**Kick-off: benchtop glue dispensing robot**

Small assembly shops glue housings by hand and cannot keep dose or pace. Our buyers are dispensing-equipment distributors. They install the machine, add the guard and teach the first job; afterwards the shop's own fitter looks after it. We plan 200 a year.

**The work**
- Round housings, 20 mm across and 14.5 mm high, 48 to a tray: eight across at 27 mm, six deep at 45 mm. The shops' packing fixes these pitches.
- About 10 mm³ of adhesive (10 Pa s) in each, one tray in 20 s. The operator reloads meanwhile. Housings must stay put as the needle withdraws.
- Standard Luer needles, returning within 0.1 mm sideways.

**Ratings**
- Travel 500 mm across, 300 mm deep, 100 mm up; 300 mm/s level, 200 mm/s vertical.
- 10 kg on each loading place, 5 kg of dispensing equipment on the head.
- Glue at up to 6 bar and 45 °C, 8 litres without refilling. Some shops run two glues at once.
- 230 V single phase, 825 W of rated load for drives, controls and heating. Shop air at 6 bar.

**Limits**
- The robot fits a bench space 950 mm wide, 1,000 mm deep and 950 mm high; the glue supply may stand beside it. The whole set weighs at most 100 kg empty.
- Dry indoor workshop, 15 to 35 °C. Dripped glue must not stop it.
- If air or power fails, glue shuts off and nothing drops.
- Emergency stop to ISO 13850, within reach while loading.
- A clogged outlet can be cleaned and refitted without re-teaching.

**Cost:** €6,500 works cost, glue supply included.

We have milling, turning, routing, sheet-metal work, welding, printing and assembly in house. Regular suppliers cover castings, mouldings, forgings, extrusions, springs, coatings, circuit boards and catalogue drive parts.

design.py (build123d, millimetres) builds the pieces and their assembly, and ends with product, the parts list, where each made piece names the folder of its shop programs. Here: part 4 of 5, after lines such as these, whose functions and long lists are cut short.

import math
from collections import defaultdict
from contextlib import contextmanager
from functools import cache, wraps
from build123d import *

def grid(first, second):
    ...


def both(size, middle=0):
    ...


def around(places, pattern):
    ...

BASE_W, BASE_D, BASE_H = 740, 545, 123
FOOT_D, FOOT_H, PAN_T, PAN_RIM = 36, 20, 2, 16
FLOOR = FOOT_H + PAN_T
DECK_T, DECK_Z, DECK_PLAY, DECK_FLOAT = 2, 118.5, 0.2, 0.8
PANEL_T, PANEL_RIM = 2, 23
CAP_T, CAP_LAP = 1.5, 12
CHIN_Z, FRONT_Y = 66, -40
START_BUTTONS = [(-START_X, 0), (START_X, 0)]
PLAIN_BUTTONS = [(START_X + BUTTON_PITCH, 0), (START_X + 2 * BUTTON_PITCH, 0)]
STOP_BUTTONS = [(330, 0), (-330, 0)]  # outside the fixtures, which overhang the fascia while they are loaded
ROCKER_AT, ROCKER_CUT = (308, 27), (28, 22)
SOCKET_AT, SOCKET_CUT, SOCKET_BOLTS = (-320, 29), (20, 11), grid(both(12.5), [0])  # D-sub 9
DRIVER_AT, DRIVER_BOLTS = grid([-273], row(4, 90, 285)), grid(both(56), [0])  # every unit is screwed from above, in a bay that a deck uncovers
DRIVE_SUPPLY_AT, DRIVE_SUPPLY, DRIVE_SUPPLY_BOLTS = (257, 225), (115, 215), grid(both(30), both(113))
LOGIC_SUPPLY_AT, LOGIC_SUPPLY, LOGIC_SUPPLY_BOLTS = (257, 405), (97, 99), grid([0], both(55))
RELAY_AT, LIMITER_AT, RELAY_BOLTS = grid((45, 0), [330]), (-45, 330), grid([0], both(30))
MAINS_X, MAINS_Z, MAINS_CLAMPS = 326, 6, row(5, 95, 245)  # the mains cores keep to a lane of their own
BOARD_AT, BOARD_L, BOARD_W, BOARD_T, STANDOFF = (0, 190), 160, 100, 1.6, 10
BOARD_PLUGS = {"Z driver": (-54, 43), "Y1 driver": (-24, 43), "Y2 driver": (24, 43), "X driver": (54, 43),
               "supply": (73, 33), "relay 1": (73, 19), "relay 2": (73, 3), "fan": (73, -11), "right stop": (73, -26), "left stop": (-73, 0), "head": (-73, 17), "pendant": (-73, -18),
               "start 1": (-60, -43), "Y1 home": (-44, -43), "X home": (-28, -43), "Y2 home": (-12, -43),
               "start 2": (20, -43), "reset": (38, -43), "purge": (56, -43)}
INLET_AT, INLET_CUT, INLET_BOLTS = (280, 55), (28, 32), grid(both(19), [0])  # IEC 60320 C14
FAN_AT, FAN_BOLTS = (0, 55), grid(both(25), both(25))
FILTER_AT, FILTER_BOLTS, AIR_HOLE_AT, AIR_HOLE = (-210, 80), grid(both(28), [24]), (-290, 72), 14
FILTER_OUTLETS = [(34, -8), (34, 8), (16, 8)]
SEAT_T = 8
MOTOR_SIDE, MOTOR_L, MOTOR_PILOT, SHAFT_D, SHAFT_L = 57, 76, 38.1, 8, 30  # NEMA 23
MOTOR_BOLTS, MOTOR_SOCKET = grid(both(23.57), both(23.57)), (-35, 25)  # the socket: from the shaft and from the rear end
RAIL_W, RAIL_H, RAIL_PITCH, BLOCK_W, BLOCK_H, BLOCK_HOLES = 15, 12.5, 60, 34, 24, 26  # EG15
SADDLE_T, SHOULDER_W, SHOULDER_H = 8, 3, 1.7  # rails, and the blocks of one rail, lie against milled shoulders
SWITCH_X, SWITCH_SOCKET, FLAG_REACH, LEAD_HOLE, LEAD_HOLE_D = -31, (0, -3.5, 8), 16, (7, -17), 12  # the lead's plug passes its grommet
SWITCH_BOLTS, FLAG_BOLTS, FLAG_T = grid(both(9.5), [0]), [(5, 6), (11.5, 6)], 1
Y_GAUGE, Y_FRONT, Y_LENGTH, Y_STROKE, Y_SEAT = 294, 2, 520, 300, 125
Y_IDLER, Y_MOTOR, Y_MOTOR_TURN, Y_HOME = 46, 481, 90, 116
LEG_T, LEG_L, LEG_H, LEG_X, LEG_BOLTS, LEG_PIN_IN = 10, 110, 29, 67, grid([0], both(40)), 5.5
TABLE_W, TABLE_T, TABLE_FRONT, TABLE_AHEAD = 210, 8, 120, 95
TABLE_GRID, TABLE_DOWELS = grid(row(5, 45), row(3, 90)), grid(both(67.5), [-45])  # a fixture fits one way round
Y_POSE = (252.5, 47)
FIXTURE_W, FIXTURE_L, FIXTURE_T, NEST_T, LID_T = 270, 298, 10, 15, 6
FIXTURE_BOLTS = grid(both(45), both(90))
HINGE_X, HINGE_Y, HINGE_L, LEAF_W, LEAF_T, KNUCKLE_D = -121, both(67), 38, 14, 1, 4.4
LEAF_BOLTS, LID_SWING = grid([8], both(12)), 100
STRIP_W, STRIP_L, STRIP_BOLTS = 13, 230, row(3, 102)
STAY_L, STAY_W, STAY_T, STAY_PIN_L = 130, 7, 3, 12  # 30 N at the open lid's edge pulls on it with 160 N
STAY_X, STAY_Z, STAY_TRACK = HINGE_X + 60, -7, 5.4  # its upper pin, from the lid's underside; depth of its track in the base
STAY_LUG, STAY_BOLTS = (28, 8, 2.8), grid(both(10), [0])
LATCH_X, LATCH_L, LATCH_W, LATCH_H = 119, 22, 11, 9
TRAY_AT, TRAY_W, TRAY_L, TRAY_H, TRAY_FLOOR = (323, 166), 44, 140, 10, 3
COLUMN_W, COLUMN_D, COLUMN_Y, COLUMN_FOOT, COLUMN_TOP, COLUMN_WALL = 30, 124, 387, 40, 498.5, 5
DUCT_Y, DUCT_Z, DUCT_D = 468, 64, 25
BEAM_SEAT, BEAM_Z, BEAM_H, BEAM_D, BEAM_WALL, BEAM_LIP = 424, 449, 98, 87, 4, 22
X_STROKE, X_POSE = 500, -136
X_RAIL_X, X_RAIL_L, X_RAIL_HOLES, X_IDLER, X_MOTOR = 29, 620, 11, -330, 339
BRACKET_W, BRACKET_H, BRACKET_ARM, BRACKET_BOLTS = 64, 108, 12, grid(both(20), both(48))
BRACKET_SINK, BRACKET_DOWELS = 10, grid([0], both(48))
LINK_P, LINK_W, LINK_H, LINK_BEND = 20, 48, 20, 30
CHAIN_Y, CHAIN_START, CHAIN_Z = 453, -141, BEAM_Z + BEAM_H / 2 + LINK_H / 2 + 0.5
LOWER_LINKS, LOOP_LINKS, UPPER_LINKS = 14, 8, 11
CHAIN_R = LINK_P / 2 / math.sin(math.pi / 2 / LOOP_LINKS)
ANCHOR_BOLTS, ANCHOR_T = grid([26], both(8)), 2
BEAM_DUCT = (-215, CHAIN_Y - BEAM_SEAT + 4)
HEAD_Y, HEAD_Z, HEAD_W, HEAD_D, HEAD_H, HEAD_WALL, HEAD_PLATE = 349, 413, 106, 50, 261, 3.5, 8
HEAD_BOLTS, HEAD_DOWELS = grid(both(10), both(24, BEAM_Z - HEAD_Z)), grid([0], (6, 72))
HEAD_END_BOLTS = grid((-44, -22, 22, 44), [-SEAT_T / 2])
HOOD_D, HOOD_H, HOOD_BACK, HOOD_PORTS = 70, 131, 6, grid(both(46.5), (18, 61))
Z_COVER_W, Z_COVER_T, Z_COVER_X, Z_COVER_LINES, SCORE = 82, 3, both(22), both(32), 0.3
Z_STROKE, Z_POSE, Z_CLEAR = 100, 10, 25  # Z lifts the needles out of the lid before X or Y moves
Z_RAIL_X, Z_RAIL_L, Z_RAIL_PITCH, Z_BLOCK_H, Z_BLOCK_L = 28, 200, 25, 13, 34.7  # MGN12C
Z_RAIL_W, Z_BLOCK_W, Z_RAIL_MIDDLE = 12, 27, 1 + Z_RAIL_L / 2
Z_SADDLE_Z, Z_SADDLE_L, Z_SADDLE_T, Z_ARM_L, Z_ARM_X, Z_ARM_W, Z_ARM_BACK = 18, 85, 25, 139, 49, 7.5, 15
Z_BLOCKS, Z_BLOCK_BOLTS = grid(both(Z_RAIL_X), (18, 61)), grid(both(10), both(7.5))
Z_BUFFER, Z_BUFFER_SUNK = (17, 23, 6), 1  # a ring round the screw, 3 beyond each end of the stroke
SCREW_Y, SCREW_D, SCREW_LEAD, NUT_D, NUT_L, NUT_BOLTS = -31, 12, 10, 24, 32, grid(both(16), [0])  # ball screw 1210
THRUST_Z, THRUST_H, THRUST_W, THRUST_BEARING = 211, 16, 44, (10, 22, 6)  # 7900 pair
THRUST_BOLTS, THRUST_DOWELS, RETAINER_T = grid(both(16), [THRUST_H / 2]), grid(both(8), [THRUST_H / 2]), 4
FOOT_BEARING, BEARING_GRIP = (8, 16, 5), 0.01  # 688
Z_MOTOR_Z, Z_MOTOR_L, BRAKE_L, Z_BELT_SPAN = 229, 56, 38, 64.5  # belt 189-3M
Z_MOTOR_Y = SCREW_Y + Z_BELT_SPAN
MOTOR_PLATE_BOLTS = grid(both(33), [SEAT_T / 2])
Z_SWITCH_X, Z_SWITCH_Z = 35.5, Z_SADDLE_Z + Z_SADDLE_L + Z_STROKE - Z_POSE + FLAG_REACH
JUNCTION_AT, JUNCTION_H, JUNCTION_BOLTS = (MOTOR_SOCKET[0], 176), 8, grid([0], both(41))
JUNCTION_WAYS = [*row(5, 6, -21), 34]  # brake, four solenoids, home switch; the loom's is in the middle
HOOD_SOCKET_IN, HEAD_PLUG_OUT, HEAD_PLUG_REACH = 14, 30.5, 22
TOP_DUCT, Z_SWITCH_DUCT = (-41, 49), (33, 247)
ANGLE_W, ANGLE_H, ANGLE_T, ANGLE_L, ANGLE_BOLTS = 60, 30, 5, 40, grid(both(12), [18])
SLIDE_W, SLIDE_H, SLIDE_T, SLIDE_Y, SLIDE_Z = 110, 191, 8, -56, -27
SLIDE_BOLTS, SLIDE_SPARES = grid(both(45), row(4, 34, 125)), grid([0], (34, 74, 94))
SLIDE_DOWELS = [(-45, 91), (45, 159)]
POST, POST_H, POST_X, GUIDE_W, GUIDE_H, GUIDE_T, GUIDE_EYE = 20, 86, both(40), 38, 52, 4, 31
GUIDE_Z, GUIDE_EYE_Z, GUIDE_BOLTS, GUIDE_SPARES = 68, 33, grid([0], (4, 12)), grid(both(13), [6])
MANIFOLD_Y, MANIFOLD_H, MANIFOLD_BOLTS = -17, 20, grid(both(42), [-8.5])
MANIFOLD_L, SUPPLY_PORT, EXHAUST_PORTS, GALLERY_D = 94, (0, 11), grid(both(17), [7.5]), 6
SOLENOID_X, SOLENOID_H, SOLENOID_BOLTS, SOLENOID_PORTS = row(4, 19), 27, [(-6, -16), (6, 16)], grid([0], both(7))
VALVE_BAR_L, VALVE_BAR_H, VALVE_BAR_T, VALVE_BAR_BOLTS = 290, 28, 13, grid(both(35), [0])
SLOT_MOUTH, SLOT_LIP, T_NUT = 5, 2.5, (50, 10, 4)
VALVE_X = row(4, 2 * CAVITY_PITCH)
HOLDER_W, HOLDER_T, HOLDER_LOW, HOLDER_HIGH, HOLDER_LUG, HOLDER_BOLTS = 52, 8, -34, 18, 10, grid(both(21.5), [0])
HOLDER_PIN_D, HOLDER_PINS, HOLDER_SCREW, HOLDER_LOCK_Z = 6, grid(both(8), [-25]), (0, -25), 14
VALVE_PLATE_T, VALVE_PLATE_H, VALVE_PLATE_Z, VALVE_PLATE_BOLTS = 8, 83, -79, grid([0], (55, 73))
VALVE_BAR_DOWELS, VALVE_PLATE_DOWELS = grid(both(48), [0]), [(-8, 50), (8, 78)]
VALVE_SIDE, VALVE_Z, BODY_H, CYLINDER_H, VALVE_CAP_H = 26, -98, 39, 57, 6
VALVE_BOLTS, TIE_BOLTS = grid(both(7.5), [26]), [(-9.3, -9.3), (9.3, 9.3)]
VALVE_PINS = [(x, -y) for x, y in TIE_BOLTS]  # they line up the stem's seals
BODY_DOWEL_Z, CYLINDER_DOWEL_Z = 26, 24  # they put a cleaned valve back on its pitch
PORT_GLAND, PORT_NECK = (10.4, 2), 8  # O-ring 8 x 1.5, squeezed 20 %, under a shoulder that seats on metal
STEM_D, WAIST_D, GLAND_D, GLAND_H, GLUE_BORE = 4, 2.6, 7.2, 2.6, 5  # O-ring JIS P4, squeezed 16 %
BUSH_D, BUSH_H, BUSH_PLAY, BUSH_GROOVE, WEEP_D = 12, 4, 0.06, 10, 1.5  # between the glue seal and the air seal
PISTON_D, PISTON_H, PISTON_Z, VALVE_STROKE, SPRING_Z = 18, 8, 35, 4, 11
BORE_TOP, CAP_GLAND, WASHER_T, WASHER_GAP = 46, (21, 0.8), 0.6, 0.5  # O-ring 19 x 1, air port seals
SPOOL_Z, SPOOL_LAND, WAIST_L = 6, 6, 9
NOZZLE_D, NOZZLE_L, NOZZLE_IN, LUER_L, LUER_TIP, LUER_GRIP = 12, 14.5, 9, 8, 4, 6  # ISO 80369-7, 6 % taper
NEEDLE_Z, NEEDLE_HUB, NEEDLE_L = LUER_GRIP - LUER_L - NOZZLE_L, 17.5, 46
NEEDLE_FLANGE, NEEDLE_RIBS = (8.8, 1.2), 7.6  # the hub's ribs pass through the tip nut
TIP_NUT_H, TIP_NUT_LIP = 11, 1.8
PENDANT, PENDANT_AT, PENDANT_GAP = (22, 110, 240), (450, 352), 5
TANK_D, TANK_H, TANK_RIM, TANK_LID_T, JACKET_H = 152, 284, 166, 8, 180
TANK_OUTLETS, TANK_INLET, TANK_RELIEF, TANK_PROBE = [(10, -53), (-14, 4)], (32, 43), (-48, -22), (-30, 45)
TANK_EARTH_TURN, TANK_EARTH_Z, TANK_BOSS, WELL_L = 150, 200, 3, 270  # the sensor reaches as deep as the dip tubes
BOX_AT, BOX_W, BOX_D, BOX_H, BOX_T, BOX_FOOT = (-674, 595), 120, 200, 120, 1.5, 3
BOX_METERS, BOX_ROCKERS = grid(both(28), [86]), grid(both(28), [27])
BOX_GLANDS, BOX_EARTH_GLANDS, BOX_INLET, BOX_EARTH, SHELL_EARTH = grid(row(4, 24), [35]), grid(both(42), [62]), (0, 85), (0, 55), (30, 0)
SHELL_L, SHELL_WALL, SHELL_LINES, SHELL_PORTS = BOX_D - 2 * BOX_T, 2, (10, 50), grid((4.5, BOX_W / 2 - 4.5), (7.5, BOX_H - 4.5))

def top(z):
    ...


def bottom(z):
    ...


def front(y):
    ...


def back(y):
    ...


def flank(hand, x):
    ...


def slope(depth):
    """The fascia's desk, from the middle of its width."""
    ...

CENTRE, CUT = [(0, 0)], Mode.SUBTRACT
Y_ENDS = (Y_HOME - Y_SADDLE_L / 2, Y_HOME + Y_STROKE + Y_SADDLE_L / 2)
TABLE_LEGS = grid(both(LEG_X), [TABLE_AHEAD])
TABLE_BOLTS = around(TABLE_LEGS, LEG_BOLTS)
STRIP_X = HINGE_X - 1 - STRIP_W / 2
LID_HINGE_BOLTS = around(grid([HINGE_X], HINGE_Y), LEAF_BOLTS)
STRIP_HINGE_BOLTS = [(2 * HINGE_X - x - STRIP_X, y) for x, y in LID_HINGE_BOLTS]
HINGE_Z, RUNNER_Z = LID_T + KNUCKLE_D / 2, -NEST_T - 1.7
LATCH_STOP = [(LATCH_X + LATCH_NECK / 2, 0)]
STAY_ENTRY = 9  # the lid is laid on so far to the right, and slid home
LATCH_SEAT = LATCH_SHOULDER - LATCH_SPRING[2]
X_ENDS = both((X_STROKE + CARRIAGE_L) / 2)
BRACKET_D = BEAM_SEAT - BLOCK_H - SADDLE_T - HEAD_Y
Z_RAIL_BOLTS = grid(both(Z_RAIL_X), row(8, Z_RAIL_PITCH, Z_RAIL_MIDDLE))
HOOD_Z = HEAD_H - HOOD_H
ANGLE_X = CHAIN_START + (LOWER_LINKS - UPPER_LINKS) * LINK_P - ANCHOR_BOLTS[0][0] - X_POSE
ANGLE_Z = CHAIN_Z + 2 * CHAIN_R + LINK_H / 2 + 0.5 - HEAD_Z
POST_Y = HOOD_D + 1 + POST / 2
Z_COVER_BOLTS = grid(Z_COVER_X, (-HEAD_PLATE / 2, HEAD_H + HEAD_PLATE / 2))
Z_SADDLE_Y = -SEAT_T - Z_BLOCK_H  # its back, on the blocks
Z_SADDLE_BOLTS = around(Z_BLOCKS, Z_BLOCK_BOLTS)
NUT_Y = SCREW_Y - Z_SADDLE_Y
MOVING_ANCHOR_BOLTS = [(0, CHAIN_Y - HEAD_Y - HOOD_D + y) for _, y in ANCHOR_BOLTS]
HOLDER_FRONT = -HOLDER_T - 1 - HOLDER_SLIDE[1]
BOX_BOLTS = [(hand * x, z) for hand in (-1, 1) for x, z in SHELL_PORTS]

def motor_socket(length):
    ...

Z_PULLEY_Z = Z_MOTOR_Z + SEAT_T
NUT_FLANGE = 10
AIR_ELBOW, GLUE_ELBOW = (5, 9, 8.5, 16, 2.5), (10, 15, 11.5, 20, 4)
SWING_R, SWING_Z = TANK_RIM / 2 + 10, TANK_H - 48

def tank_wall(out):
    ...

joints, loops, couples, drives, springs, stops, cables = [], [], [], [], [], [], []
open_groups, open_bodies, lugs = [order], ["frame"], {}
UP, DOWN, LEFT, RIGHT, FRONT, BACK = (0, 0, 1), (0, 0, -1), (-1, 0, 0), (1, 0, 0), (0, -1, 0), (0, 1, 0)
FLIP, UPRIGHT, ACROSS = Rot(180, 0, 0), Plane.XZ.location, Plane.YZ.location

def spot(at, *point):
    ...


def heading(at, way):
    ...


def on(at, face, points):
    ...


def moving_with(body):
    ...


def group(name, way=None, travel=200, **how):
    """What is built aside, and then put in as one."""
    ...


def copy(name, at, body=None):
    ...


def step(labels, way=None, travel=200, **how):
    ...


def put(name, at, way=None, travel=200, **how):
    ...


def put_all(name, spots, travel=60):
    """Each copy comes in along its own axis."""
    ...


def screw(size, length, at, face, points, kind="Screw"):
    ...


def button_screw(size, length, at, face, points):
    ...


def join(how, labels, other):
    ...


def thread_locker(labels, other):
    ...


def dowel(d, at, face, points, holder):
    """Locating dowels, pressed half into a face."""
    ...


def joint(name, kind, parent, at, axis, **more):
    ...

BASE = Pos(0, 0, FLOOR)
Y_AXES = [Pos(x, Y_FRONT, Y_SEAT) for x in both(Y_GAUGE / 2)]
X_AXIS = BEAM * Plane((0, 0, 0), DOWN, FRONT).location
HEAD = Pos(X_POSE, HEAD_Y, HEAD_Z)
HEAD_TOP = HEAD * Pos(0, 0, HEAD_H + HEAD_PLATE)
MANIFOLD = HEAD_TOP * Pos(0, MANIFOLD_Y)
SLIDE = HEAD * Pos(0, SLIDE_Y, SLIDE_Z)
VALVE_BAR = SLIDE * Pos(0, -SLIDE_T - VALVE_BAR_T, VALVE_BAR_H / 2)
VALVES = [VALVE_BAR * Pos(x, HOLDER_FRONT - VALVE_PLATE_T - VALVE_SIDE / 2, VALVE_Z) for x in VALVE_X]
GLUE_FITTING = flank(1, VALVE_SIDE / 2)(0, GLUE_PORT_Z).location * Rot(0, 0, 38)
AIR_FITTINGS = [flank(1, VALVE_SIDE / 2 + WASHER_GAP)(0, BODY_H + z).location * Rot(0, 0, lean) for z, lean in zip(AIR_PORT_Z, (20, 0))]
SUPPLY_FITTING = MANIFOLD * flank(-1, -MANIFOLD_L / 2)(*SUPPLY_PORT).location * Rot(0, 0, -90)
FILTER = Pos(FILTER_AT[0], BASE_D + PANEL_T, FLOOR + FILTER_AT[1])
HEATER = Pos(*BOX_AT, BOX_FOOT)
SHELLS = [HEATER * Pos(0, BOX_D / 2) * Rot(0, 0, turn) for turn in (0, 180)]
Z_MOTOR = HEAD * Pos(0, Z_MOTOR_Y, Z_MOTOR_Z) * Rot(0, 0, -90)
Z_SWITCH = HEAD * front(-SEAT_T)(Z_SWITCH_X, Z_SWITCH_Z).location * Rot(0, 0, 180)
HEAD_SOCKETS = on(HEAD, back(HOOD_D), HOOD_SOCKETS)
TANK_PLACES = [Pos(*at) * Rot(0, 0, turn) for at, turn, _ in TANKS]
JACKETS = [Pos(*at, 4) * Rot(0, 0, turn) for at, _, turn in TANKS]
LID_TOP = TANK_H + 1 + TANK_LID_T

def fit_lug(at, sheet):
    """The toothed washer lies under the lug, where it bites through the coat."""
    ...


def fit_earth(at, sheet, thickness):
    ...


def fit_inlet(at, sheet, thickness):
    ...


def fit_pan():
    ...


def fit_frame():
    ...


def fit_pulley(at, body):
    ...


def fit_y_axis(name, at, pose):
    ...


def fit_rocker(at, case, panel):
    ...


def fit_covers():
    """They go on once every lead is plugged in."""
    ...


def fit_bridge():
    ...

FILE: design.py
def fit_z_axis():
    bracket, seat = Pos(X_POSE, HEAD_Y, BEAM_Z), front(-SEAT_T)
    saddle, spindle = HEAD * Pos(0, Z_SADDLE_Y, Z_SADDLE_Z), HEAD * Pos(0, SCREW_Y) * Rot(0, 0, -90)
    thrust, plate = HEAD * Pos(0, SCREW_Y, THRUST_Z), HEAD * Pos(0, 0, Z_MOTOR_Z)
    nut, motor = saddle * Pos(0, NUT_Y, Z_SADDLE_L), plate * Pos(0, Z_MOTOR_Y)
    dowel(4, bracket, front(BRACKET_D), BRACKET_DOWELS, "Carriage-1")
    arm = put("Head bracket", bracket, FRONT)
    screw(5, 40, bracket, front(BRACKET_SINK), BRACKET_BOLTS)
    dowel(4, HEAD, front(0), HEAD_DOWELS, arm)
    put("Z housing", HEAD, FRONT)
    screw(5, 12, HEAD, front(5 - SEAT_T), HEAD_BOLTS)
    put_all("Z rail", on(HEAD, seat, grid(both(Z_RAIL_X), [Z_RAIL_MIDDLE])))
    screw(3, 10, HEAD, front(-SEAT_T - 3.5), Z_RAIL_BOLTS)
    with moving_with("Z"):
        step([copy("Z block", at) for at in on(HEAD, seat, around([(0, Z_SADDLE_Z)], Z_BLOCKS))], UP, HEAD_H)
    put_all("Lead grommet", on(HEAD, seat, [Z_SWITCH_DUCT]), 30)
    junction = HEAD * back(0)(*JUNCTION_AT).location * Rot(0, 0, 180)
    put("Junction", junction, BACK)
    button_screw(3, 8, junction, top(3), JUNCTION_BOLTS)
    with moving_with("Z"):
        with group("Z saddle", FRONT):
            put("Z saddle", saddle)
            ball_screw, ball_nut = step([copy("Ball screw", spindle, "Z screw"), copy("Ball nut", nut)], UP, 260)
            button_screw(4, 16, nut, top(NUT_FLANGE), NUT_BOLTS)
        screw(3, 10, saddle, front(-7), Z_SADDLE_BOLTS)
    with group("Z foot", DOWN, 60):
        foot = put("Z foot", HEAD)
        seated = spindle * Pos(0, 0, -Z_BUFFER_SUNK - FOOT_BEARING[2])
        inner, _ = step([copy("Foot bearing inner", seated, "Z screw"), copy("Foot bearing outer", seated)], UP, 30)
        join("glue", [put("Z buffer", spindle * Pos(0, 0, -Z_BUFFER_SUNK), UP, 30)], foot)
    join("press", [inner], ball_screw)
    screw(4, 16, HEAD, bottom(-HEAD_PLATE), HEAD_END_BOLTS)
    with group("thrust block", UP, 80):
        housing = put("Thrust block", thrust)
        join("glue", [put("Z buffer", thrust * Pos(0, 0, Z_BUFFER_SUNK - Z_BUFFER[2]), DOWN, 30)], housing)
    dowel(4, HEAD, back(-SEAT_T), around([(0, THRUST_Z)], THRUST_DOWELS), "Z housing-1")
    screw(4, 16, HEAD, back(0), around([(0, THRUST_Z)], THRUST_BOLTS))
    for k in (2, 1):
        seated = thrust * Pos(0, 0, THRUST_H - k * THRUST_BEARING[2])
        step([copy("Thrust bearing inner", seated, "Z screw"), copy("Thrust bearing outer", seated)], UP, 70)
    step([copy("Lock nut", thrust * Pos(0, 0, THRUST_H), "Z screw")], UP, 60)
    put("Bearing retainer", thrust * Pos(0, 0, THRUST_H), UP, 60)
    button_screw(3, 10, thrust, top(THRUST_H + RETAINER_T), NUT_BOLTS)
    with group("Z motor", BACK):
        put("Motor plate", plate)
        with group("braked motor", DOWN):
            stator, rotor, _ = step([copy("Z motor", Z_MOTOR), copy("Z motor rotor", motor, "Z rotor"), copy("Z brake", motor * Pos(0, 0, -Z_MOTOR_L))])
            driver = fit_pulley(motor * Pos(0, 0, SEAT_T), "Z rotor")
        screw(4, 14, motor, top(SEAT_T), MOTOR_BOLTS)
    screw(4, 16, plate, seat, MOTOR_PLATE_BOLTS)
    follower = fit_pulley(spindle * Pos(0, 0, Z_PULLEY_Z), "Z screw")
    belt = put("Z belt", HEAD * Pos(0, SCREW_Y + Z_BELT_SPAN / 2, Z_PULLEY_Z), in_place="wound")  # it slips on with that pulley
    put("Home switch", Z_SWITCH, FRONT)
    button_screw(3, 10, Z_SWITCH, top(4), SWITCH_BOLTS)
    with moving_with("Z"):
        edge = saddle * Plane((Z_SWITCH_X, -Z_SADDLE_T, Z_SADDLE_L), LEFT, FRONT).location
        put("Z flag", edge, FRONT)
        button_screw(3, 6, edge, top(FLAG_T), FLAG_BOLTS)
    joint("Z", "slide", "X", nut, UP, range=[-Z_POSE, Z_STROKE - Z_POSE])
    joint("Z screw", "hinge", "X", spindle, UP)
    joint("Z rotor", "hinge", "X", motor, UP)
    couples.append({"follows": "Z screw", "drive": "Z", "ratio": -360 / SCREW_LEAD, "between": [ball_screw, ball_nut], "unit": True})
    couples.append({"follows": "Z rotor", "drive": "Z screw", "between": [driver, follower], "belt": belt})
    drives.append({"joint": "Z", "by": [stator, rotor], "rated": 250, "peak": 650, "speed": 200, "brake": True})  # 0.45 N m at 1200 rpm, 1.2 holding


def fit_head_covers():
    hood, angle = HEAD * Pos(0, 0, HOOD_Z), HEAD * Pos(ANGLE_X, HOOD_D, ANGLE_Z)
    with group("head top", UP):
        put("Z top", HEAD * Pos(0, 0, HEAD_H))
        put_all("Lead grommet", on(HEAD_TOP, top(0), [TOP_DUCT]), 30)
        put_all("Hose post", on(HEAD_TOP, top(0), grid(POST_X, [POST_Y])))
        screw(5, 16, HEAD_TOP, bottom(-HEAD_PLATE), grid(POST_X, [POST_Y]))
    screw(4, 12, HEAD_TOP, top(-4.2), HEAD_END_BOLTS)
    for x in POST_X:
        guide = HEAD_TOP * Pos(x, POST_Y - POST / 2, GUIDE_Z) * UPRIGHT
        put("Hose guide", guide, FRONT)
        button_screw(4, 20, guide, top(GUIDE_T), GUIDE_BOLTS)
        button_screw(4, 6, guide, top(GUIDE_T), GUIDE_SPARES)
    put("Z cover", HEAD * Pos(0, -HEAD_D) * UPRIGHT, FRONT)
    button_screw(3, 8, HEAD, front(-HEAD_D - Z_COVER_T), Z_COVER_BOLTS)
    with group("manifold", UP):
        put("Manifold", MANIFOLD)
        for at in on(MANIFOLD, top(MANIFOLD_H), grid(SOLENOID_X, [0])):
            step([copy(name, at) for name in ("Solenoid valve", "Solenoid cap", "Solenoid coil")], UP)
            screw(3, 35, at, top(SOLENOID_H), SOLENOID_BOLTS)
            put_all("Air fitting", on(at, top(SOLENOID_H), SOLENOID_PORTS))
        put_all("Silencer", on(MANIFOLD, flank(1, MANIFOLD_L / 2), EXHAUST_PORTS))
        put_all("Blanking plug", on(MANIFOLD, flank(1, MANIFOLD_L / 2), [SUPPLY_PORT]))
        put("Supply elbow", SUPPLY_FITTING, LEFT, 40)
    screw(4, 25, MANIFOLD, top(MANIFOLD_H), MANIFOLD_BOLTS)
    with group("hood", path=[[0, 0, -6], [0, 200, 0]]):  # it goes on once the head's leads are plugged into the junction
        put("Z hood", hood)
        put_all("Head socket", HEAD_SOCKETS, 30)
        put("Hood floor", hood * Pos(0, 0, -CAP_T), DOWN)
        button_screw(4, 8, hood, bottom(-CAP_T), HOOD_PORTS)
    screw(4, 12, HEAD_TOP, top(-4.2), HOOD_PORTS)
    with group("chain bracket", BACK):
        put("Chain bracket", angle)
        put("Moving anchor", Pos(CHAIN_PINS[-1][0], CHAIN_Y, CHAIN_PINS[-1][1]) * Rot(0, 180, 0), DOWN)
        button_screw(4, 6, angle, bottom(-ANCHOR_T), MOVING_ANCHOR_BOLTS)
    screw(4, 10, angle, back(ANGLE_T), ANGLE_BOLTS)
    put_all("Head plug", HEAD_SOCKETS)


LINKS = LOWER_LINKS + LOOP_LINKS + UPPER_LINKS


def chain_pins(loop):
    """The pins of the drag chain when its loop begins so far from the fixed end."""
    def along(s):
        turn = min(max((s - loop) / CHAIN_R, 0), math.pi)
        run = min(s, loop) - max(s - loop - math.pi * CHAIN_R, 0)
        return CHAIN_START + run + CHAIN_R * math.sin(turn), CHAIN_Z + CHAIN_R * (1 - math.cos(turn))
    pins, s = [along(0)], 0
    for _ in range(LINKS):
        for _ in range(5):
            s += LINK_P - math.dist(pins[-1], along(s))
        pins.append(along(s))
    return pins


def link_angles(pins):
    return [math.degrees(math.atan2(abs(b[1] - a[1]), b[0] - a[0])) for a, b in zip(pins, pins[1:])]


def link_bends(pins):
    angles = link_angles(pins)
    return [b - a for a, b in zip([0] + angles, angles)]


CHAIN_PINS = chain_pins(LOWER_LINKS * LINK_P)
CHAIN_LINKS = [Pos(x, CHAIN_Y, z) * Rot(0, -angle, 0) for (x, z), angle in zip(CHAIN_PINS, link_angles(CHAIN_PINS))]


def fit_chain():
    for k, (at, bend) in enumerate(zip(CHAIN_LINKS, link_bends(CHAIN_PINS))):
        step([copy("Chain link", at, f"link {k + 1}")], in_place="opened")
        joint(f"link {k + 1}", "hinge", f"link {k}" if k else "frame", at, FRONT, range=[round(-1 - bend, 1), round(LINK_BEND - bend, 1)], limp=True)
    loops.append({"between": [f"link {LINKS}", "X"], "at": spot(CHAIN_LINKS[-1], LINK_P, 0, 0), "axis": BACK})


def fit_valve(number, at):
    name, cylinder = f"valve {number}", at * Pos(0, 0, BODY_H)
    cap, piston_at = cylinder * Pos(0, 0, CYLINDER_H), cylinder * Pos(0, 0, PISTON_Z)
    body, rear, neck = put("Fluid body", at), back(VALVE_SIDE / 2), PORT_GLAND[1] / 2
    dowel(3, cylinder, top(0), VALVE_PINS, body)
    dowel(3, at, rear, [(0, BODY_DOWEL_Z)], body)
    put("Stem seal", at * Pos(0, 0, NOZZLE_IN + GLAND_H / 2), DOWN, 20)
    with group(f"nozzle {number}", DOWN, 30):
        put("Nozzle", at)
        put("Glue port seal", at * Pos(0, 0, neck), UP, 20)
    put("Stem seal", cylinder * Pos(0, 0, -GLAND_H / 2), UP, 20)
    with group(f"cylinder {number}", UP, 40):
        barrel = put("Valve cylinder", cylinder)
        dowel(3, cylinder, rear, [(0, CYLINDER_DOWEL_Z)], barrel)
        put("Stem seal", cylinder * Pos(0, 0, BUSH_H + GLAND_H / 2), DOWN, 20)
        put("Stem bush", cylinder, DOWN, 20)
    spring = put("Valve spring", cylinder * Pos(0, 0, SPRING_Z), UP, 60)
    with moving_with(name), group(f"spool {number}", UP, 110):
        spool = put("Spool", at * Pos(0, 0, SPOOL_Z))
        piston = put("Piston", piston_at, UP, 20)
        thread_locker([piston], spool)  # it also seals the thread
        put("Piston seal", piston_at * Pos(0, 0, PISTON_H / 2), UP, 20)
    put("Cap seal", cap * Pos(0, 0, -CAP_GLAND[1] / 2), UP, 20)
    put("Valve cap", cap, UP, 20)
    screw(3, 70, cap, top(VALVE_CAP_H), TIE_BOLTS)
    with group(f"stroke screw {number}", UP, 50):  # it sets the suck-back and is then locked; drawn fixed
        put("Thumb screw M5x25", piston_at * Pos(0, 0, PISTON_H + 25))
        step([copy("Seal nut", cap * Pos(0, 0, VALVE_CAP_H)), copy("Seal nut ring", cap * Pos(0, 0, VALVE_CAP_H - 0.1))], DOWN, 40)
    with group(f"glue elbow {number}", RIGHT, 30):
        step([copy("Glue stud", at * GLUE_FITTING), copy("Glue elbow", at * GLUE_FITTING, f"swivel {number}")])
        put("Glue port seal", at * GLUE_FITTING * Pos(0, 0, -neck), LEFT, 20)
    put_all("Air port seal", [at * fitting * Pos(0, 0, -(WASHER_T + WASHER_GAP) / 2) for fitting in AIR_FITTINGS], 30)
    put_all("Air elbow", [at * fitting for fitting in AIR_FITTINGS], 30)
    put("Needle", at * Pos(0, 0, NEEDLE_Z), DOWN, 30)
    put("Tip nut", at * Pos(0, 0, NEEDLE_Z - NEEDLE_FLANGE[1] - TIP_NUT_LIP), DOWN, 90)
    joint(f"swivel {number}", "hinge", "Z", at * GLUE_FITTING, UP, slack=True)
    joint(name, "slide", "Z", piston_at, UP, range=[-VALVE_STROKE, 0])
    drives.append({"joint": name, "by": [barrel, piston], "rated": 60, "peak": 105, "speed": 200})  # less the spring: at 5 bar and open, at 6 bar and shut
    springs.append({"copy": spring, "from": ["Z", spot(cylinder, 0, 0, SPRING_Z)], "to": [name, spot(piston_at, 0, 0, 0)]})


def fit_slide():
    holders = [VALVE_BAR * Pos(x, 0) for x in VALVE_X]
    dowel(3, SLIDE, front(0), SLIDE_DOWELS, "Z saddle-1")
    with group("slide plate", FRONT):
        dowel(3, VALVE_BAR, back(VALVE_BAR_T), VALVE_BAR_DOWELS, put("Valve bar", VALVE_BAR))
        put("Slide plate", SLIDE, BACK)
        screw(4, 10, SLIDE, back(-4), around([(0, VALVE_BAR_H / 2)], VALVE_BAR_BOLTS))
    screw(4, 12, SLIDE, front(4.2 - SLIDE_T), SLIDE_BOLTS)
    step([copy("Slot nut", at * Pos(0, SLOT_LIP + T_NUT[2]) * UPRIGHT) for at in holders], RIGHT, VALVE_BAR_L)
    for number, (at, valve) in enumerate(zip(holders[::-1], VALVES[::-1]), 1):
        slide, plate = at * Pos(0, 0, HOLDER_LOW), at * Pos(0, HOLDER_FRONT, VALVE_PLATE_Z)  # pitch and height are set once and locked; drawn fixed
        with group(f"holder {number}", FRONT):
            base = put("Holder base", at)
            join("press", put_all("Dowel 6x45", on(at, top(HOLDER_HIGH - 45), HOLDER_PINS)), base)
            dowel(3, plate, front(0), VALVE_PLATE_DOWELS, put("Holder slide", slide, DOWN, 60))
            screw(4, 25, at, top(HOLDER_HIGH), [HOLDER_SCREW], "Thumb screw")
            screw(4, 10, slide, flank(1, HOLDER_PINS[1][0] + HOLDER_PIN_D / 2 + 10), [(HOLDER_PINS[1][1], HOLDER_LOCK_Z)], "Thumb screw")
            put("Valve plate", plate, FRONT)
            screw(4, 12, plate, front(4.2 - VALVE_PLATE_T), VALVE_PLATE_BOLTS)
        screw(3, 14, at, front(-HOLDER_T), HOLDER_BOLTS)
        with group(f"valve {number}", path=[[0, -5, 0], [0, 0, 10], [0, -120, 0]]):
            fit_valve(number, valve)
        button_screw(4, 30, valve, front(2 - VALVE_SIDE / 2), VALVE_BOLTS)


TABLES = [at * Pos(0, Y_HOME + pose - TABLE_AHEAD, BLOCK_H + SADDLE_T + LEG_H) for at, pose in zip(Y_AXES, Y_POSE)]


def fit_table(number, at):
    name, lid, stay, latch = f"Y{number}", f"lid {number}", f"stay {number}", f"latch {number}"
    nest = at * Pos(0, 0, TABLE_T + FIXTURE_T)
    face = nest * Pos(0, 0, NEST_T)
    join("press", put_all("Dowel 4x40", on(at, top(-LEG_H - LEG_PIN_IN), TABLE_LEGS)), f"Y saddle-{number}")
    put_all("Table leg", on(at, top(-LEG_H), TABLE_LEGS))
    table = put("Table", at, UP)
    screw(5, 40, at, top(TABLE_T - 5), TABLE_BOLTS)
    join("press", put_all("Dowel 6x28", on(at, top(0), TABLE_DOWELS)), table)
    base = put("Fixture base", at * Pos(0, 0, TABLE_T), UP)
    plate = put("Nest plate", nest, UP)
    screw(5, 25, nest, top(NEST_T - 6), FIXTURE_BOLTS)
    put("Hinge strip", face * Pos(STRIP_X, 0), UP)
    screw(3, 14, face, top(LID_T - 3.2), grid([STRIP_X], STRIP_BOLTS))
    lug, pin = face * Pos(STAY_X, 0), face * Pos(HINGE_X, 0, HINGE_Z)
    link = lug * Pos(0, 0, STAY_Z) * Rot(0, math.degrees(math.asin((STAY_Z - RUNNER_Z) / STAY_L)), 0) * UPRIGHT
    with moving_with(lid), group(lid, path=[[STAY_ENTRY, 0, 0], [0, 0, 60]]):
        cover, fork = put("Lid", face), put("Stay lug", lug, DOWN, 30)
        button_screw(2.5, 6, lug, bottom(-STAY_LUG[2]), STAY_BOLTS)
        with moving_with(stay):
            strut = put("Stay", link * Pos(0, 0, -STAY_T / 2), DOWN, 30)
            runner = put("Dowel 3x12", link * Pos(STAY_L, 0, -STAY_PIN_L / 2), FRONT, 30)
        join("press", [runner], strut)
        dowel(3, link, top(0), CENTRE, fork)
    for y in HINGE_Y:
        step([copy("Hinge", pin * Pos(0, y)), copy("Hinge leaf", pin * Pos(0, y), lid)], UP)
    button_screw(2.5, 6, face * Pos(STRIP_X, 0), top(LID_T + LEAF_T), STRIP_HINGE_BOLTS)
    with moving_with(lid):
        button_screw(2.5, 6, face, top(LID_T + LEAF_T), LID_HINGE_BOLTS)
    post = face * Pos(LATCH_X, 0)
    peg, = dowel(3, face, top(0), LATCH_STOP, plate)
    knob, = step([copy("Latch", post, latch)], UP)
    spring = put("Wave spring", post * Pos(0, 0, LATCH_SEAT), UP)
    thread_locker([put("Shoulder screw", post, UP)], plate)
    joint(latch, "hinge", name, post, UP, range=[0, 90], holds_by=[spring, knob])
    joint(lid, "hinge", name, pin, FRONT, range=[0, LID_SWING], after={"Z": Z_CLEAR, latch: 90, name: -Y_POSE[number - 1]}, holds_by="hand")
    joint(stay, "hinge", lid, link, UP)
    loops.append({"between": [name, stay], "type": "slot", "at": spot(link, STAY_L, 0, 0), "axis": FRONT, "along": RIGHT})
    stops.extend({"joint": latch, "at": turn, "between": [knob, peg]} for turn in (0, 90))
    stops.append({"joint": lid, "at": 0, "between": [cover, plate]})
    stops.append({"joint": lid, "at": LID_SWING, "between": [runner, base]})


def fit_tank(number, at, jacket):
    lid = at * Pos(0, 0, TANK_H + 1)
    bolts = [at * Rot(0, 0, turn) * Pos(SWING_R, 0) for turn in (0, 120, 240)]
    with group(f"tank {number}", UP, 500):
        tank = step([copy("Tank", at), copy("Tank seal", at * Pos(0, 0, TANK_H)), copy("Tank lid", lid), *(copy("Swing bolt", bolt * Pos(0, 0, SWING_Z)) for bolt in bolts),
                     *(copy("Eye nut", bolt * Pos(0, 0, LID_TOP)) for bolt in bolts)])[0]
        sleeve = step([copy("Jacket", jacket), copy("Jacket knob", jacket * flank(-1, -TANK_D / 2 - 34)(0, 75).location), copy("Jacket spring", jacket * Pos(0, 0, JACKET_H - 30))], DOWN, JACKET_H + 20)[0]
        join("clamp", [sleeve], tank)
        fit_lug(at * tank_wall(TANK_BOSS)(0, 0).location, tank)
        put_all("Hose fitting", on(lid, top(TANK_LID_T), TANK_OUTLETS))
        inlet = at * Pos(*TANK_INLET, LID_TOP)
        put("Nipple", inlet, UP)
        regulator = inlet * Pos(0, 0, 22)
        step([copy("Tank regulator", regulator), copy("Regulator ring", regulator * flank(1, 17)(0, 19).location)], UP)
        put("Slide valve", inlet * Pos(0, 0, 60), UP)
        put("Tank air fitting", inlet * Pos(0, 0, 102), UP)


def fit_heater_box():
    with group("heater box", UP):
        tray = put("Heater tray", HEATER)
        join("glue", step([copy("Pad", at) for at in on(HEATER, top(0), grid(both(42), (20, BOX_D - 20)))], DOWN, 20), tray)
        fit_earth(HEATER * front(BOX_D)(*BOX_EARTH).location * Rot(0, 0, -90), tray, BOX_T)
        fit_inlet(HEATER * back(BOX_D)(*BOX_INLET).location, tray, BOX_T)
        join("snap", put_all("Temperature controller", on(HEATER, front(0), BOX_METERS), 110), tray)  # a ratchet frame holds each from behind
        for at in on(HEATER, front(0), BOX_ROCKERS):
            fit_rocker(at, "Heater switch", tray)
        put_all("Gland", on(HEATER, back(BOX_D), BOX_GLANDS + BOX_EARTH_GLANDS))
        put_all("Gland nut", on(HEATER, front(BOX_D - BOX_T), BOX_GLANDS + BOX_EARTH_GLANDS))
        for number, at in enumerate(SHELLS, 1):
            with group(f"heater hood {number}", heading(at, RIGHT)):
                fit_earth(at * Pos(*SHELL_EARTH, 2 * BOX_T), put("Heater hood", at), SHELL_WALL)
        for end in (front(0), back(BOX_D)):
            button_screw(3, 8, HEATER, end, BOX_BOLTS)


def assemble():
    fit_pan()
    fit_frame()
    for number, (at, pose) in enumerate(zip(Y_AXES, Y_POSE), 1):
        fit_y_axis(f"Y{number}", at, pose)
    for number, at in enumerate(TABLES, 1):
        with moving_with(f"Y{number}"):
            fit_table(number, at)
    fit_bridge()
    with moving_with("X"):
        fit_z_axis()
        fit_head_covers()
    fit_chain()
    fit_covers()
    with moving_with("Z"):
        fit_slide()
    join("rests", [put("Needle tray", Pos(*TRAY_AT, FLOOR + DECK_Z + DECK_T), UP)], "Outer deck-2")
    for number, (at, jacket) in enumerate(zip(TANK_PLACES, JACKETS), 1):
        fit_tank(number, at, jacket)
    fit_heater_box()


# ---------------------------------------------------------------- cables, tubes and hoses
#
# 230 V, 4 A fuse in the inlet: inlet, mains switch, both supplies; earth to the pan's stud and on to supplies, rear panel, fascia and each deck.
# 36 V 9.7 A, drive supply: through both stop relays and the inrush limiter (18 A at most) to four drivers; each feeds its motor (3 A) by a four-core cable.
# 24 V 3.2 A, logic supply: to the controller board, which makes 5 V and 3.3 V and has a socket for each of these:
#   step, direction, enable and alarm of each driver; the fan; the pendant (RS-485 and its stop button); the X, Y1 and Y2 home switches;
#   both start buttons with their lamps; reset; purge; both stop buttons of the fascia; each stop relay's coil and mirror contact; the head's loom.
# 24 V behind the three stop buttons, in two channels: one relay's coil on each. The drives restart only if both mirror contacts have closed.
# 24 V behind the first channel and the four drivers' alarm contacts: by the loom and the head's junction, the Z brake and four solenoids.
#   The Z home switch shares that loom. A stop, a tripped driver or a lost 36 V sets the brake and shuts the valves.
# 230 V, 4 A fuse in the heater box's inlet: for each tank a switch, a controller, the 200 W jacket and its PT100;
#   earth to the tray's stud and on to both halves of the hood and, by a lead of its own, to the stud on each pot. Mains cords and shop air end at their inlets.

LIVE, NEUTRAL, EARTH, GREY, BLACK = "brown rubber", "blue rubber", "#8fb52a rubber", "grey rubber", "black rubber"
CORE_D, LEAD_D, SIGNAL_D, POWER_D, LOOM_D, AIR_D, PILOT_D, HOSE_D = 2.5, 3, 4, 5, 6, 8, 4, 14


def waypoint(body, point, way):
    return [body, [round(value, 2) for value in point], [round(value, 4) for value in Vector(way).normalized()]]


def routed(d, corners, body="frame"):
    """Straight runs from corner to corner, with bends of a little over three diameters."""
    corners = [Vector(corner) for corner in corners]
    ways = [(b - a).normalized() for a, b in zip(corners, corners[1:])]
    points = [waypoint(body, corners[0], ways[0])]
    for corner, before, after in zip(corners[1:], ways, ways[1:]):
        reach = 3.15 * d * math.tan(math.radians(before.get_angle(after)) / 2)
        bend = [waypoint(body, corner - before * reach, before), waypoint(body, corner + after * reach, after)]
        points += bend if reach > 1 else [waypoint(body, corner, before + after)]
    return points + [waypoint(body, corners[-1], ways[-1])]


def hanging(*runs):
    """A free curve through runs of (body, point, ...); a point of six numbers also gives its direction."""
    stations = [(body, point) for body, *points in runs for point in points]
    spots = [Vector(point[:3]) for _, point in stations]
    chords = [(b - a).normalized() for a, b in zip(spots, spots[1:])]
    ways = [before + after for before, after in zip(chords[:1] + chords, chords + chords[-1:])]
    return [waypoint(body, point[:3], point[3:] or way) for (body, point), way in zip(stations, ways)]


def cable(d, finish, *runs):
    cables.append({"d": d, "finish": finish, "through": [point for run in runs for point in run]})


def wire(d, finish, *corners):
    cable(d, finish, routed(d, corners))


def rising(point, z):
    return [point, (*point[:2], z)]


def arch(d, finish, start, end, z, *via):
    """From one terminal up, across and down to another."""
    wire(d, finish, *rising(start, z), *[(*point, z) for point in via], *rising(end, z)[::-1])


def board_plug(name):
    return (*around([BOARD_AT], [BOARD_PLUGS[name]])[0], FOOT_H + STANDOFF + BOARD_T)


DRIVERS = dict(zip(("Z", "Y1", "Y2", "X"), DRIVER_AT))


def driver_plug(axis, kind):
    return spot(BASE * Pos(*DRIVERS[axis]), {"signal": 29, "supply": -8, "motor": -32}[kind], -32, 22)


def terminal(at, size, number):
    return spot(BASE * Pos(*at), size[0] / 2 - 9.5 * (number + 1), 7.5 - size[1] / 2, 18)


def drive_terminal(number):
    return terminal(DRIVE_SUPPLY_AT, DRIVE_SUPPLY, number)


def logic_terminal(number):
    return terminal(LOGIC_SUPPLY_AT, LOGIC_SUPPLY, number)


def relay_terminal(at, x, y):
    return spot(BASE * Pos(*at), x, y, 36)


def from_lug(sheet, out):
    return [spot(lugs[sheet], 0, 0, 0), spot(lugs[sheet], 0, 0, out)]


def bond(first, first_out, second, second_out, *via):
    wire(CORE_D, EARTH, *from_lug(first, first_out), *via, *from_lug(second, second_out)[::-1])


def mains_lane(x, z):
    return [(MAINS_X + x, y, FLOOR + MAINS_Z + z) for y in (MAINS_CLAMPS[-1] + 14, MAINS_CLAMPS[0] - 14)]


def wire_supplies():
    inlet, rocker = BASE * Pos(INLET_AT[0], BASE_D + PANEL_T - 42, INLET_AT[1]), BASE * Pos(ROCKER_AT[0], FRONT_Y + 20, ROCKER_AT[1])
    for number, (colour, hand) in enumerate(((LIVE, 1), (NEUTRAL, -1))):
        wire(CORE_D, colour, spot(inlet, 8 * hand, 0, -6), spot(inlet, 8 * hand, -15, -6), *mains_lane(0.8, 1.3 * hand), spot(rocker, 7, 15, 6 * hand), spot(rocker, 7, 0, 6 * hand))
        wire(CORE_D, colour, spot(rocker, -7, 0, 6 * hand), spot(rocker, -7, 30, 6 * hand), (299 + 3 * hand, 80, 53 + 2 * hand), *rising(drive_terminal(number), 53 + 2 * hand)[::-1])
        arch(CORE_D, colour, drive_terminal(number), logic_terminal(number), 60)
    wire(CORE_D, EARTH, spot(inlet, 0, 0, 8), spot(inlet, 0, -22, 8), *from_lug("Pan-1", 58)[::-1])
    wire(CORE_D, EARTH, *from_lug("Pan-1", 34), *rising(logic_terminal(2), 60)[::-1])
    arch(CORE_D, EARTH, logic_terminal(2), drive_terminal(2), 60)
    bond("Pan-1", 24, "Rear panel-1", 20)
    bond("Pan-1", 12, "Fascia-1", 12, (MAINS_X - 4, 480, FLOOR + MAINS_Z), *mains_lane(-1.5, 0))
    bond("Pan-1", 76, "Outer deck-2", 30)
    for sheet, drop in (("Middle deck-1", 36), ("Outer deck-1", 40)):
        bond("Pan-1", 108 - drop, sheet, drop, (205, *from_lug(sheet, drop)[1][1:]))
    first, second = RELAY_AT
    arch(POWER_D, BLACK, drive_terminal(8), relay_terminal(first, 0, -18), 78)
    arch(POWER_D, BLACK, relay_terminal(first, 0, 18), relay_terminal(second, 0, 18), 78)
    arch(POWER_D, BLACK, relay_terminal(second, 0, -18), relay_terminal(LIMITER_AT, 10, -18), 78)
    for k, axis in enumerate(DRIVERS):
        arch(POWER_D, BLACK, relay_terminal(LIMITER_AT, -10, 12 * k - 18), driver_plug(axis, "supply"), 86)
        arch(SIGNAL_D, GREY, board_plug(f"{axis} driver"), driver_plug(axis, "signal"), 63 + 4.5 * k)
    arch(SIGNAL_D, BLACK, logic_terminal(7), board_plug("supply"), 66)
    for k, at in enumerate(RELAY_AT, 1):
        arch(LEAD_D, GREY, board_plug(f"relay {k}"), relay_terminal(at, 12, 0), 82 + 4 * k)
    fan = spot(BASE, FAN_AT[0] - 20, BASE_D - 15, FAN_AT[1] - 26)
    wire(LEAD_D, BLACK, *rising(board_plug("fan"), fan[2]), (95, 200, fan[2]), (80, 440, fan[2]), (fan[0], 505, fan[2]), fan)

def wire_fascia():
    buttons = zip(("start 1", "start 2", "reset", "purge", "right stop", "left stop"), START_BUTTONS + PLAIN_BUTTONS + STOP_BUTTONS, (30, 30, 30, 30, 32, 32))
    for k, (name, at, depth) in enumerate(buttons):
        end, lead_in = (spot(BASE * slope(down)(*at).location, 0, 0, 0) for down in (depth, depth + 16))
        plug, high = board_plug(name), 60 + 3.5 * min(k, 4)  # all pass under the cross bar
        corners = [*rising(plug, high), (plug[0] + 5 * k, 104 + 4 * k, high), (end[0] - 15, 55, high), lead_in, end]
        if name == "left stop":
            corners[2:4] = [(-195, 120, high), (end[0] + 15, 55, high)]
        if name.endswith("stop"):  # a pair of cores for each channel
            for colour, shift in (("red rubber", 0), (BLACK, 3)):
                wire(CORE_D, colour, *[Vector(corner) + Vector(shift, -shift * (n < 4), 0) for n, corner in enumerate(corners)])
        else:
            wire(LEAD_D, GREY, *corners)
    socket = spot(BASE, SOCKET_AT[0], FRONT_Y + 10, SOCKET_AT[1])
    wire(SIGNAL_D, GREY, *rising(board_plug("pendant"), socket[2]), (-190, 90, socket[2]), (socket[0], 30, socket[2]), socket)
    foot = BASE_W / 2 + COLUMN_W + PENDANT_GAP + PENDANT[0] / 2, PENDANT_AT[0], PENDANT_AT[1] - PENDANT[2] / 2 - 42
    cable(LOOM_D, BLACK, hanging(("frame", (*foot, *DOWN), (412, 425, 135), (404, 350, 90), (401, 230, 45), (396, 90, 12), (385, -50, 3.5, -0.3, -1, 0), (250, -165, 3.5), (0, -200, 3.5),
                                  (-220, -190, 3.5, -1, 0.15, 0), (-305, -150, 28), (socket[0], FRONT_Y - 52, socket[2], *BACK))))


def from_switch(at, depth):
    """From a home switch's socket and through its grommet."""
    return [spot(at, *SWITCH_SOCKET), spot(at, *LEAD_HOLE, SWITCH_SOCKET[2]), spot(at, *LEAD_HOLE, -depth)]


def wire_y_axes():
    for k, at in enumerate(Y_AXES, 1):
        (x, y, z), high = spot(at * Pos(0, Y_MOTOR, -SEAT_T) * Rot(0, 0, Y_MOTOR_TURN), *motor_socket(MOTOR_L)), 72 - 5.5 * k
        wire(POWER_D, GREY, *rising(driver_plug(f"Y{k}", "motor"), high), (-205, 320 + 40 * k, high), (x, 420, high), (x, y, z))
        wire(LEAD_D, BLACK, *from_switch(at * Pos(SWITCH_X, Y_ENDS[0] - FLAG_REACH), 70), *rising(board_plug(f"Y{k} home"), Y_SEAT - 70)[::-1])


def up_the_column(y, lane=0):
    """In at the left column's foot and out into the beam."""
    inside, x = 25 - BASE_W / 2, lane - (BASE_W + COLUMN_W) / 2 - 1
    return [(inside, y, DUCT_Z + lane), (x, y, DUCT_Z + lane), (x, y, BEAM_Z - lane), (inside, y, BEAM_Z - lane)]


def to_the_head(d, lane, *start):
    """Up the left column, along the beam and through the drag chain."""
    y = BEAM_SEAT + BEAM_DUCT[1] + lane
    corners = [*start, *up_the_column(DUCT_Y + lane), (-280, y, BEAM_Z), (BEAM_DUCT[0] - 2, y, BEAM_Z), (BEAM_DUCT[0] - 2, y, CHAIN_Z), (CHAIN_START - 10, y, CHAIN_Z)]
    links = [waypoint(f"link {k}", spot(at, LINK_P / 2, y - CHAIN_Y, 0), heading(at, RIGHT)) for k, at in enumerate(CHAIN_LINKS, 1) if k % 2]
    return routed(d, corners) + links, (CHAIN_PINS[-1][0] - 10, y, CHAIN_PINS[-1][1])


def wire_bridge():
    x, y, z = spot(X_AXIS * Pos(0, X_MOTOR, -SEAT_T), *motor_socket(MOTOR_L))
    plug = driver_plug("X", "motor")
    wire(POWER_D, GREY, *rising(plug, 68), (plug[0], DUCT_Y, 58), *up_the_column(DUCT_Y, -6.5), (-290, y, z + 24), (x, y, z + 24), (x, y, z))
    wire(LEAD_D, BLACK, *rising(board_plug("X home"), 44), (-200, 104, 44), (-330, 104, 70), (-330, DUCT_Y, 70), *up_the_column(DUCT_Y, 6)[:3], (-358, DUCT_Y, BEAM_Z - 6),
         *from_switch(X_AXIS * Pos(SWITCH_X, X_ENDS[0] - FLAG_REACH), 24)[::-1])
    motor_plug, loom_plug = ((*spot(at, HEAD_PLUG_REACH, 0, HEAD_PLUG_OUT), *LEFT) for at in HEAD_SOCKETS)
    run, end = to_the_head(LOOM_D, -7.5, *rising(driver_plug("Z", "motor"), 68), (-320, 170, DUCT_Z), (-320, DUCT_Y - 7.5, DUCT_Z))
    cable(LOOM_D, BLACK, run, hanging(("X", (*end, *LEFT), motor_plug)))
    run, end = to_the_head(LOOM_D, 7.5, *rising(board_plug("head"), 52), (-195, 260, 52), (-195, DUCT_Y + 7.5, 52), (-290, DUCT_Y + 7.5, 52))
    cable(LOOM_D, BLACK, run, hanging(("X", (*end, *LEFT), loom_plug)))


def wire_head():
    def lead(d, *corners):
        cable(d, BLACK, routed(d, corners, "X"))

    def into_junction(way, y=22):
        return [spot(HEAD, JUNCTION_AT[0], depth, JUNCTION_AT[1] + way) for depth in (y, JUNCTION_H)]

    brake, *coils, switch = JUNCTION_WAYS
    for at, end in zip(HEAD_SOCKETS, (spot(Z_MOTOR, *motor_socket(Z_MOTOR_L)), into_junction(0)[1])):
        lead(POWER_D, spot(at, 0, 0, -HOOD_SOCKET_IN), end)  # the sockets' pigtails, drawn without their slack
    lead(LEAD_D, spot(HEAD, -27, Z_MOTOR_Y, JUNCTION_AT[1] + brake), *into_junction(brake, 28))
    (x, z), (duct_x, duct_y) = Z_SWITCH_DUCT, TOP_DUCT
    lead(LEAD_D, spot(Z_SWITCH, *SWITCH_SOCKET), spot(HEAD, x, -SEAT_T - SWITCH_SOCKET[2], z), spot(HEAD, x, duct_y + 6, z), spot(HEAD, duct_x + 3, duct_y - 5, z),
         spot(HEAD, duct_x + 3, duct_y - 5, JUNCTION_AT[1] + switch), *into_junction(switch, 32))
    for k, (x, (dx, dy), way) in enumerate(zip(SOLENOID_X, grid(both(1.7), both(-1.7)), coils)):
        coil, lane = spot(MANIFOLD, x, 45, MANIFOLD_H + SOLENOID_H + 5), (duct_x - 4.5 + 0.8 * dx, duct_y + dy - 3)
        high, duct = coil[2] + 11 + LEAD_D * k, spot(HEAD, duct_x + dx, duct_y + dy, HEAD_H - 10)
        lead(LEAD_D, *rising(coil, high), (*duct[:2], high), duct, spot(HEAD, *lane, Z_MOTOR_Z - 10), spot(HEAD, *lane, JUNCTION_AT[1] + way), *into_junction(way))


def branch(at, elbow):
    """The mouth of an elbow and the way out of it."""
    return (*spot(at, 0, elbow[3], elbow[2]), *heading(at, BACK))


def into(mouth):
    return (*mouth[:3], *(-value for value in mouth[3:]))


def lay_air():
    outlet, hole = spot(FILTER, -32, *FILTER_OUTLETS[0]), (AIR_HOLE_AT[0], FLOOR + AIR_HOLE_AT[1])
    run, end = to_the_head(AIR_D, 0, outlet, (hole[0], outlet[1], hole[1]), (hole[0], 515, hole[1]), (-285, DUCT_Y, DUCT_Z + 4))
    x, y, z = branch(SUPPLY_FITTING, GLUE_ELBOW)[:3]
    cable(AIR_D, "clear", run, routed(AIR_D, [end, (end[0] - 40, *end[1:]), (x, end[1] + 10, end[2]), (x, end[1] - 15, z), (x, y, z)], "X"))
    for k, (x, valve) in enumerate(zip(SOLENOID_X, VALVES)):
        for n, ((_, y), fitting) in enumerate(zip(SOLENOID_PORTS, AIR_FITTINGS)):
            port, mouth = spot(MANIFOLD, x, y, MANIFOLD_H + SOLENOID_H + 13), branch(valve * fitting, AIR_ELBOW)
            dx, dy = 4.4 * (k - 1.5), 4.4 * n
            fan = (mouth[0] + 2 * dy, mouth[1] - 4 - dy, VALVE_BAR.position.Z + 45)
            cable(PILOT_D, "clear", hanging(("X", (*port, *UP), (port[0] * 0.7 - 44, 306 + dy, 792 + dy), (-166 + dx, 268 - dy, 788 + dy), (-186 + dx, 246 - dy, 727)),
                                            ("Z", (-190 + dx, 238 - dy, 625), (-182 + 14 * k, 234 - dy, 525), fan, into(mouth))))


HOSE_ARCHES = [[(-248, 188, 486), (-242, 193, 596), (-227, 218, 701), (-207, 270, 776), (-190, 345, 799)],
               [(-192, 188, 494), (-199, 193, 614), (-198, 218, 713), (-188, 268, 780), (-174, 345, 801)],
               [(-146, 188, 479), (-145, 193, 605), (-137, 218, 700), (-122, 270, 772), (-106, 345, 802)],
               [(-94, 188, 487), (-100, 193, 597), (-103, 218, 708), (-102, 270, 784), (-90, 345, 806)]]  # they rise behind the open lids
HOSE_LOOPS = [[(-178, 500, 742), (-150, 565, 620), (-128, 590, 470), (-105, 630, 300), (-150, 660, 150)],
              [(-164, 500, 742), (-134, 560, 620), (-113, 580, 470), (-88, 615, 300), (-135, 645, 135)],
              [(-102, 500, 742), (-78, 562, 620), (-56, 582, 470), (-38, 600, 300), (-95, 680, 110)],
              [(-87, 500, 742), (-62, 560, 620), (-41, 578, 470), (-22, 592, 300), (-80, 668, 95)]]
HOSE_RETURNS = [[(-330, 650, 150), (-480, 540, 280), (-540, 420, 385), (-556, 320, 420), (-558, 245, 400)],
                [(-330, 635, 135), (-470, 525, 265), (-522, 430, 360), (-545, 350, 405), (-555, 292, 392)],
                [(-330, 680, 110), (-462, 545, 235), (-468, 380, 370), (-470, 220, 440), (-505, 125, 420)],
                [(-330, 665, 95), (-445, 540, 220), (-452, 380, 355), (-452, 220, 445), (-520, 130, 455)]]


def lay_hoses():  # 8 mm PTFE tube in a 14 mm sleeve that ends short of the elbow
    outlets = [spot(at, *point, LID_TOP + 22) for at in TANK_PLACES for point in TANK_OUTLETS]
    eyes = [spot(HEAD_TOP, x + side, POST_Y - (POST + GUIDE_T) / 2, GUIDE_Z + GUIDE_EYE_Z + 1) for x in POST_X for side in both(HOSE_D / 2 + 0.2)]
    _, _, out, reach, _ = GLUE_ELBOW
    for valve, arc, eye, loop, rest, outlet in zip(VALVES, HOSE_ARCHES, eyes, HOSE_LOOPS, HOSE_RETURNS, outlets):
        elbow = valve * GLUE_FITTING
        cuff = (*spot(elbow, 1.7, reach + 12.5, out - 0.7), *heading(elbow * Rot(-7, 0, -16), BACK))
        sleeved = hanging(("Z", cuff, spot(valve, -11, -22, 104), *arc[:2]), ("X", *arc[2:], (*eye, 0, 1, -0.25), *loop[:2]), ("frame", *loop[3:], *rest, (*outlet, *DOWN)))
        cable(AIR_D, "white plastic", hanging(("Z", branch(elbow, GLUE_ELBOW), cuff)))
        cable(HOSE_D, "white plastic", sleeved)
    for k, (at, port) in enumerate(zip(TANK_PLACES, FILTER_OUTLETS[1:])):
        x, y, z = spot(at, *TANK_INLET, LID_TOP + 124)
        cable(LOOM_D, "clear", hanging(("frame", (x, y, z, *UP), (x - 60, y + 30, z + 68), (-740, 330 + 20 * k, 470), (-790 + 12 * k, 440, 260), (-680, 535 - 10 * k, 4, 1, 0.2, 0), (-480, 575 - 12 * k, 4, 1, 0.1, 0),
                                        (*spot(FILTER, -32, *port), *RIGHT))))


HEATER_LEADS = [[[(-740, 860, 20), (-775, 800, 3, 0, -1, 0), (-770, 560, 3, 0, -1, 0), (-745, 340, 30), (-690, 270, 70)], [(-700, 865, 90), (-720, 760, 230), (-640, 520, 365), (-575, 370, 385)]],
                [[(-632, 860, 70), (-650, 800, 131), (-640, 640, 131), (-600, 520, 128), (-510, 385, 122), (-447, 260, 120), (-462, 185, 92)],
                 [(-672, 865, 90), (-695, 760, 230), (-680, 480, 350), (-690, 200, 400), (-650, 50, 405)]]]
TANK_EARTHS = [[(-750, 870, 35), (-790, 800, 2, 0, -1, 0), (-785, 600, 2, 0, -1, 0), (-740, 480, 40), (-655, 385, 170)],
               [(-670, 905, 25), (-800, 820, 2, -0.3, -1, 0), (-815, 300, 2, 0, -1, 0), (-770, -40, 30), (-660, -105, 130), (-590, -65, 184)]]


def wire_heaters():
    inlet, tray = HEATER * Pos(BOX_INLET[0], BOX_D - 42, BOX_INLET[1]), "Heater tray-1"
    wire(CORE_D, EARTH, *from_lug(tray, 50), spot(inlet, 0, -14, -9), spot(inlet, 0, 0, -9))
    for k, ((x, z), free) in enumerate(zip(BOX_EARTH_GLANDS, TANK_EARTHS), 1):
        bond(tray, 25, f"Heater hood-{k}", 14)
        run, lug = routed(SIGNAL_D, [*from_lug(tray, 22), spot(HEATER, x, BOX_D - 28, z), spot(HEATER, x, BOX_D + 22, z)]), lugs[f"Tank-{k}"]
        cable(SIGNAL_D, EARTH, run, hanging(("frame", (*run[-1][1], *BACK), *free, (*spot(lug, 0, 0, 0), *heading(lug, DOWN))))[1:])
    for hand, (x, z), (_, meter_z), at, jacket, glands, leads in zip((-1, 1), BOX_ROCKERS, BOX_METERS, TANK_PLACES, JACKETS, (BOX_GLANDS[:2], BOX_GLANDS[:1:-1]), HEATER_LEADS):
        for colour, pole in ((LIVE, 1), (NEUTRAL, -1)):
            wire(CORE_D, colour, spot(inlet, 8 * pole, 0, 4 + 3 * hand), spot(inlet, 8 * pole, -22, 4 + 3 * hand), spot(HEATER, x - 7 * hand, 112, z + 6 * pole), spot(HEATER, x - 7 * hand, 20, z + 6 * pole))
            wire(CORE_D, colour, spot(HEATER, x + 7 * hand, 20, z + 6 * pole), spot(HEATER, x + 7 * hand, 100 - 2 * pole, z + 6 * pole),
                 spot(HEATER, x + 7 * hand, 100 - 2 * pole, meter_z - 12 - 3 * pole), spot(HEATER, x + 7 * hand, 85, meter_z - 12 - 3 * pole))
        inside = [routed(d, [spot(HEATER, gx, 85, meter_z + 10), spot(HEATER, gx + 10 * hand * (d < POWER_D), 125, meter_z + 10), spot(HEATER, gx, 160, gz), spot(HEATER, gx, BOX_D + 22, gz)])
                  for d, (gx, gz) in zip((POWER_D, SIGNAL_D), glands)]
        housing = (*spot(jacket, -TANK_D / 2 - 20, -28, 75), *heading(jacket, BACK))
        for d, run, free, end in zip((POWER_D, SIGNAL_D), inside, leads, (housing, (*spot(at, *TANK_PROBE, LID_TOP + 22), *DOWN))):
            cable(d, BLACK, run, hanging(("frame", (*run[-1][1], *BACK), *free, end))[1:])


def lay_cables():
    wire_supplies()
    wire_fascia()
    wire_y_axes()
    wire_bridge()
    wire_head()
    wire_heaters()
    lay_air()
    lay_hoses()


# ---------------------------------------------------------------- the show

SELF_SETTING = (LOWER_LINKS - 2, LINKS)


def chain_at(x):
    loop = LOWER_LINKS * LINK_P + x / 2
    for _ in range(4):
        loop += (CHAIN_PINS[-1][0] + x - chain_pins(loop)[-1][0]) / 2
    bends = zip(link_bends(chain_pins(loop)), link_bends(CHAIN_PINS))
    return {f"link {k}": round(now - drawn, 3) for k, (now, drawn) in enumerate(bends, 1) if k not in SELF_SETTING}


def traverse(start, end, seconds, **others):
    """X runs from start to end and the chain rolls with it; others: (from, to) of the axes that run meanwhile."""
    count = math.ceil(abs(end - start) / 10)
    share = lambda a, b, k: round(a + (b - a) * k / count, 3)
    return [{"move": {"X": share(start, end, k), **chain_at(share(start, end, k)), **{name: share(*span, k) for name, span in others.items()}},
             "seconds": seconds / count, "steady": True} for k in range(1, count + 1)]
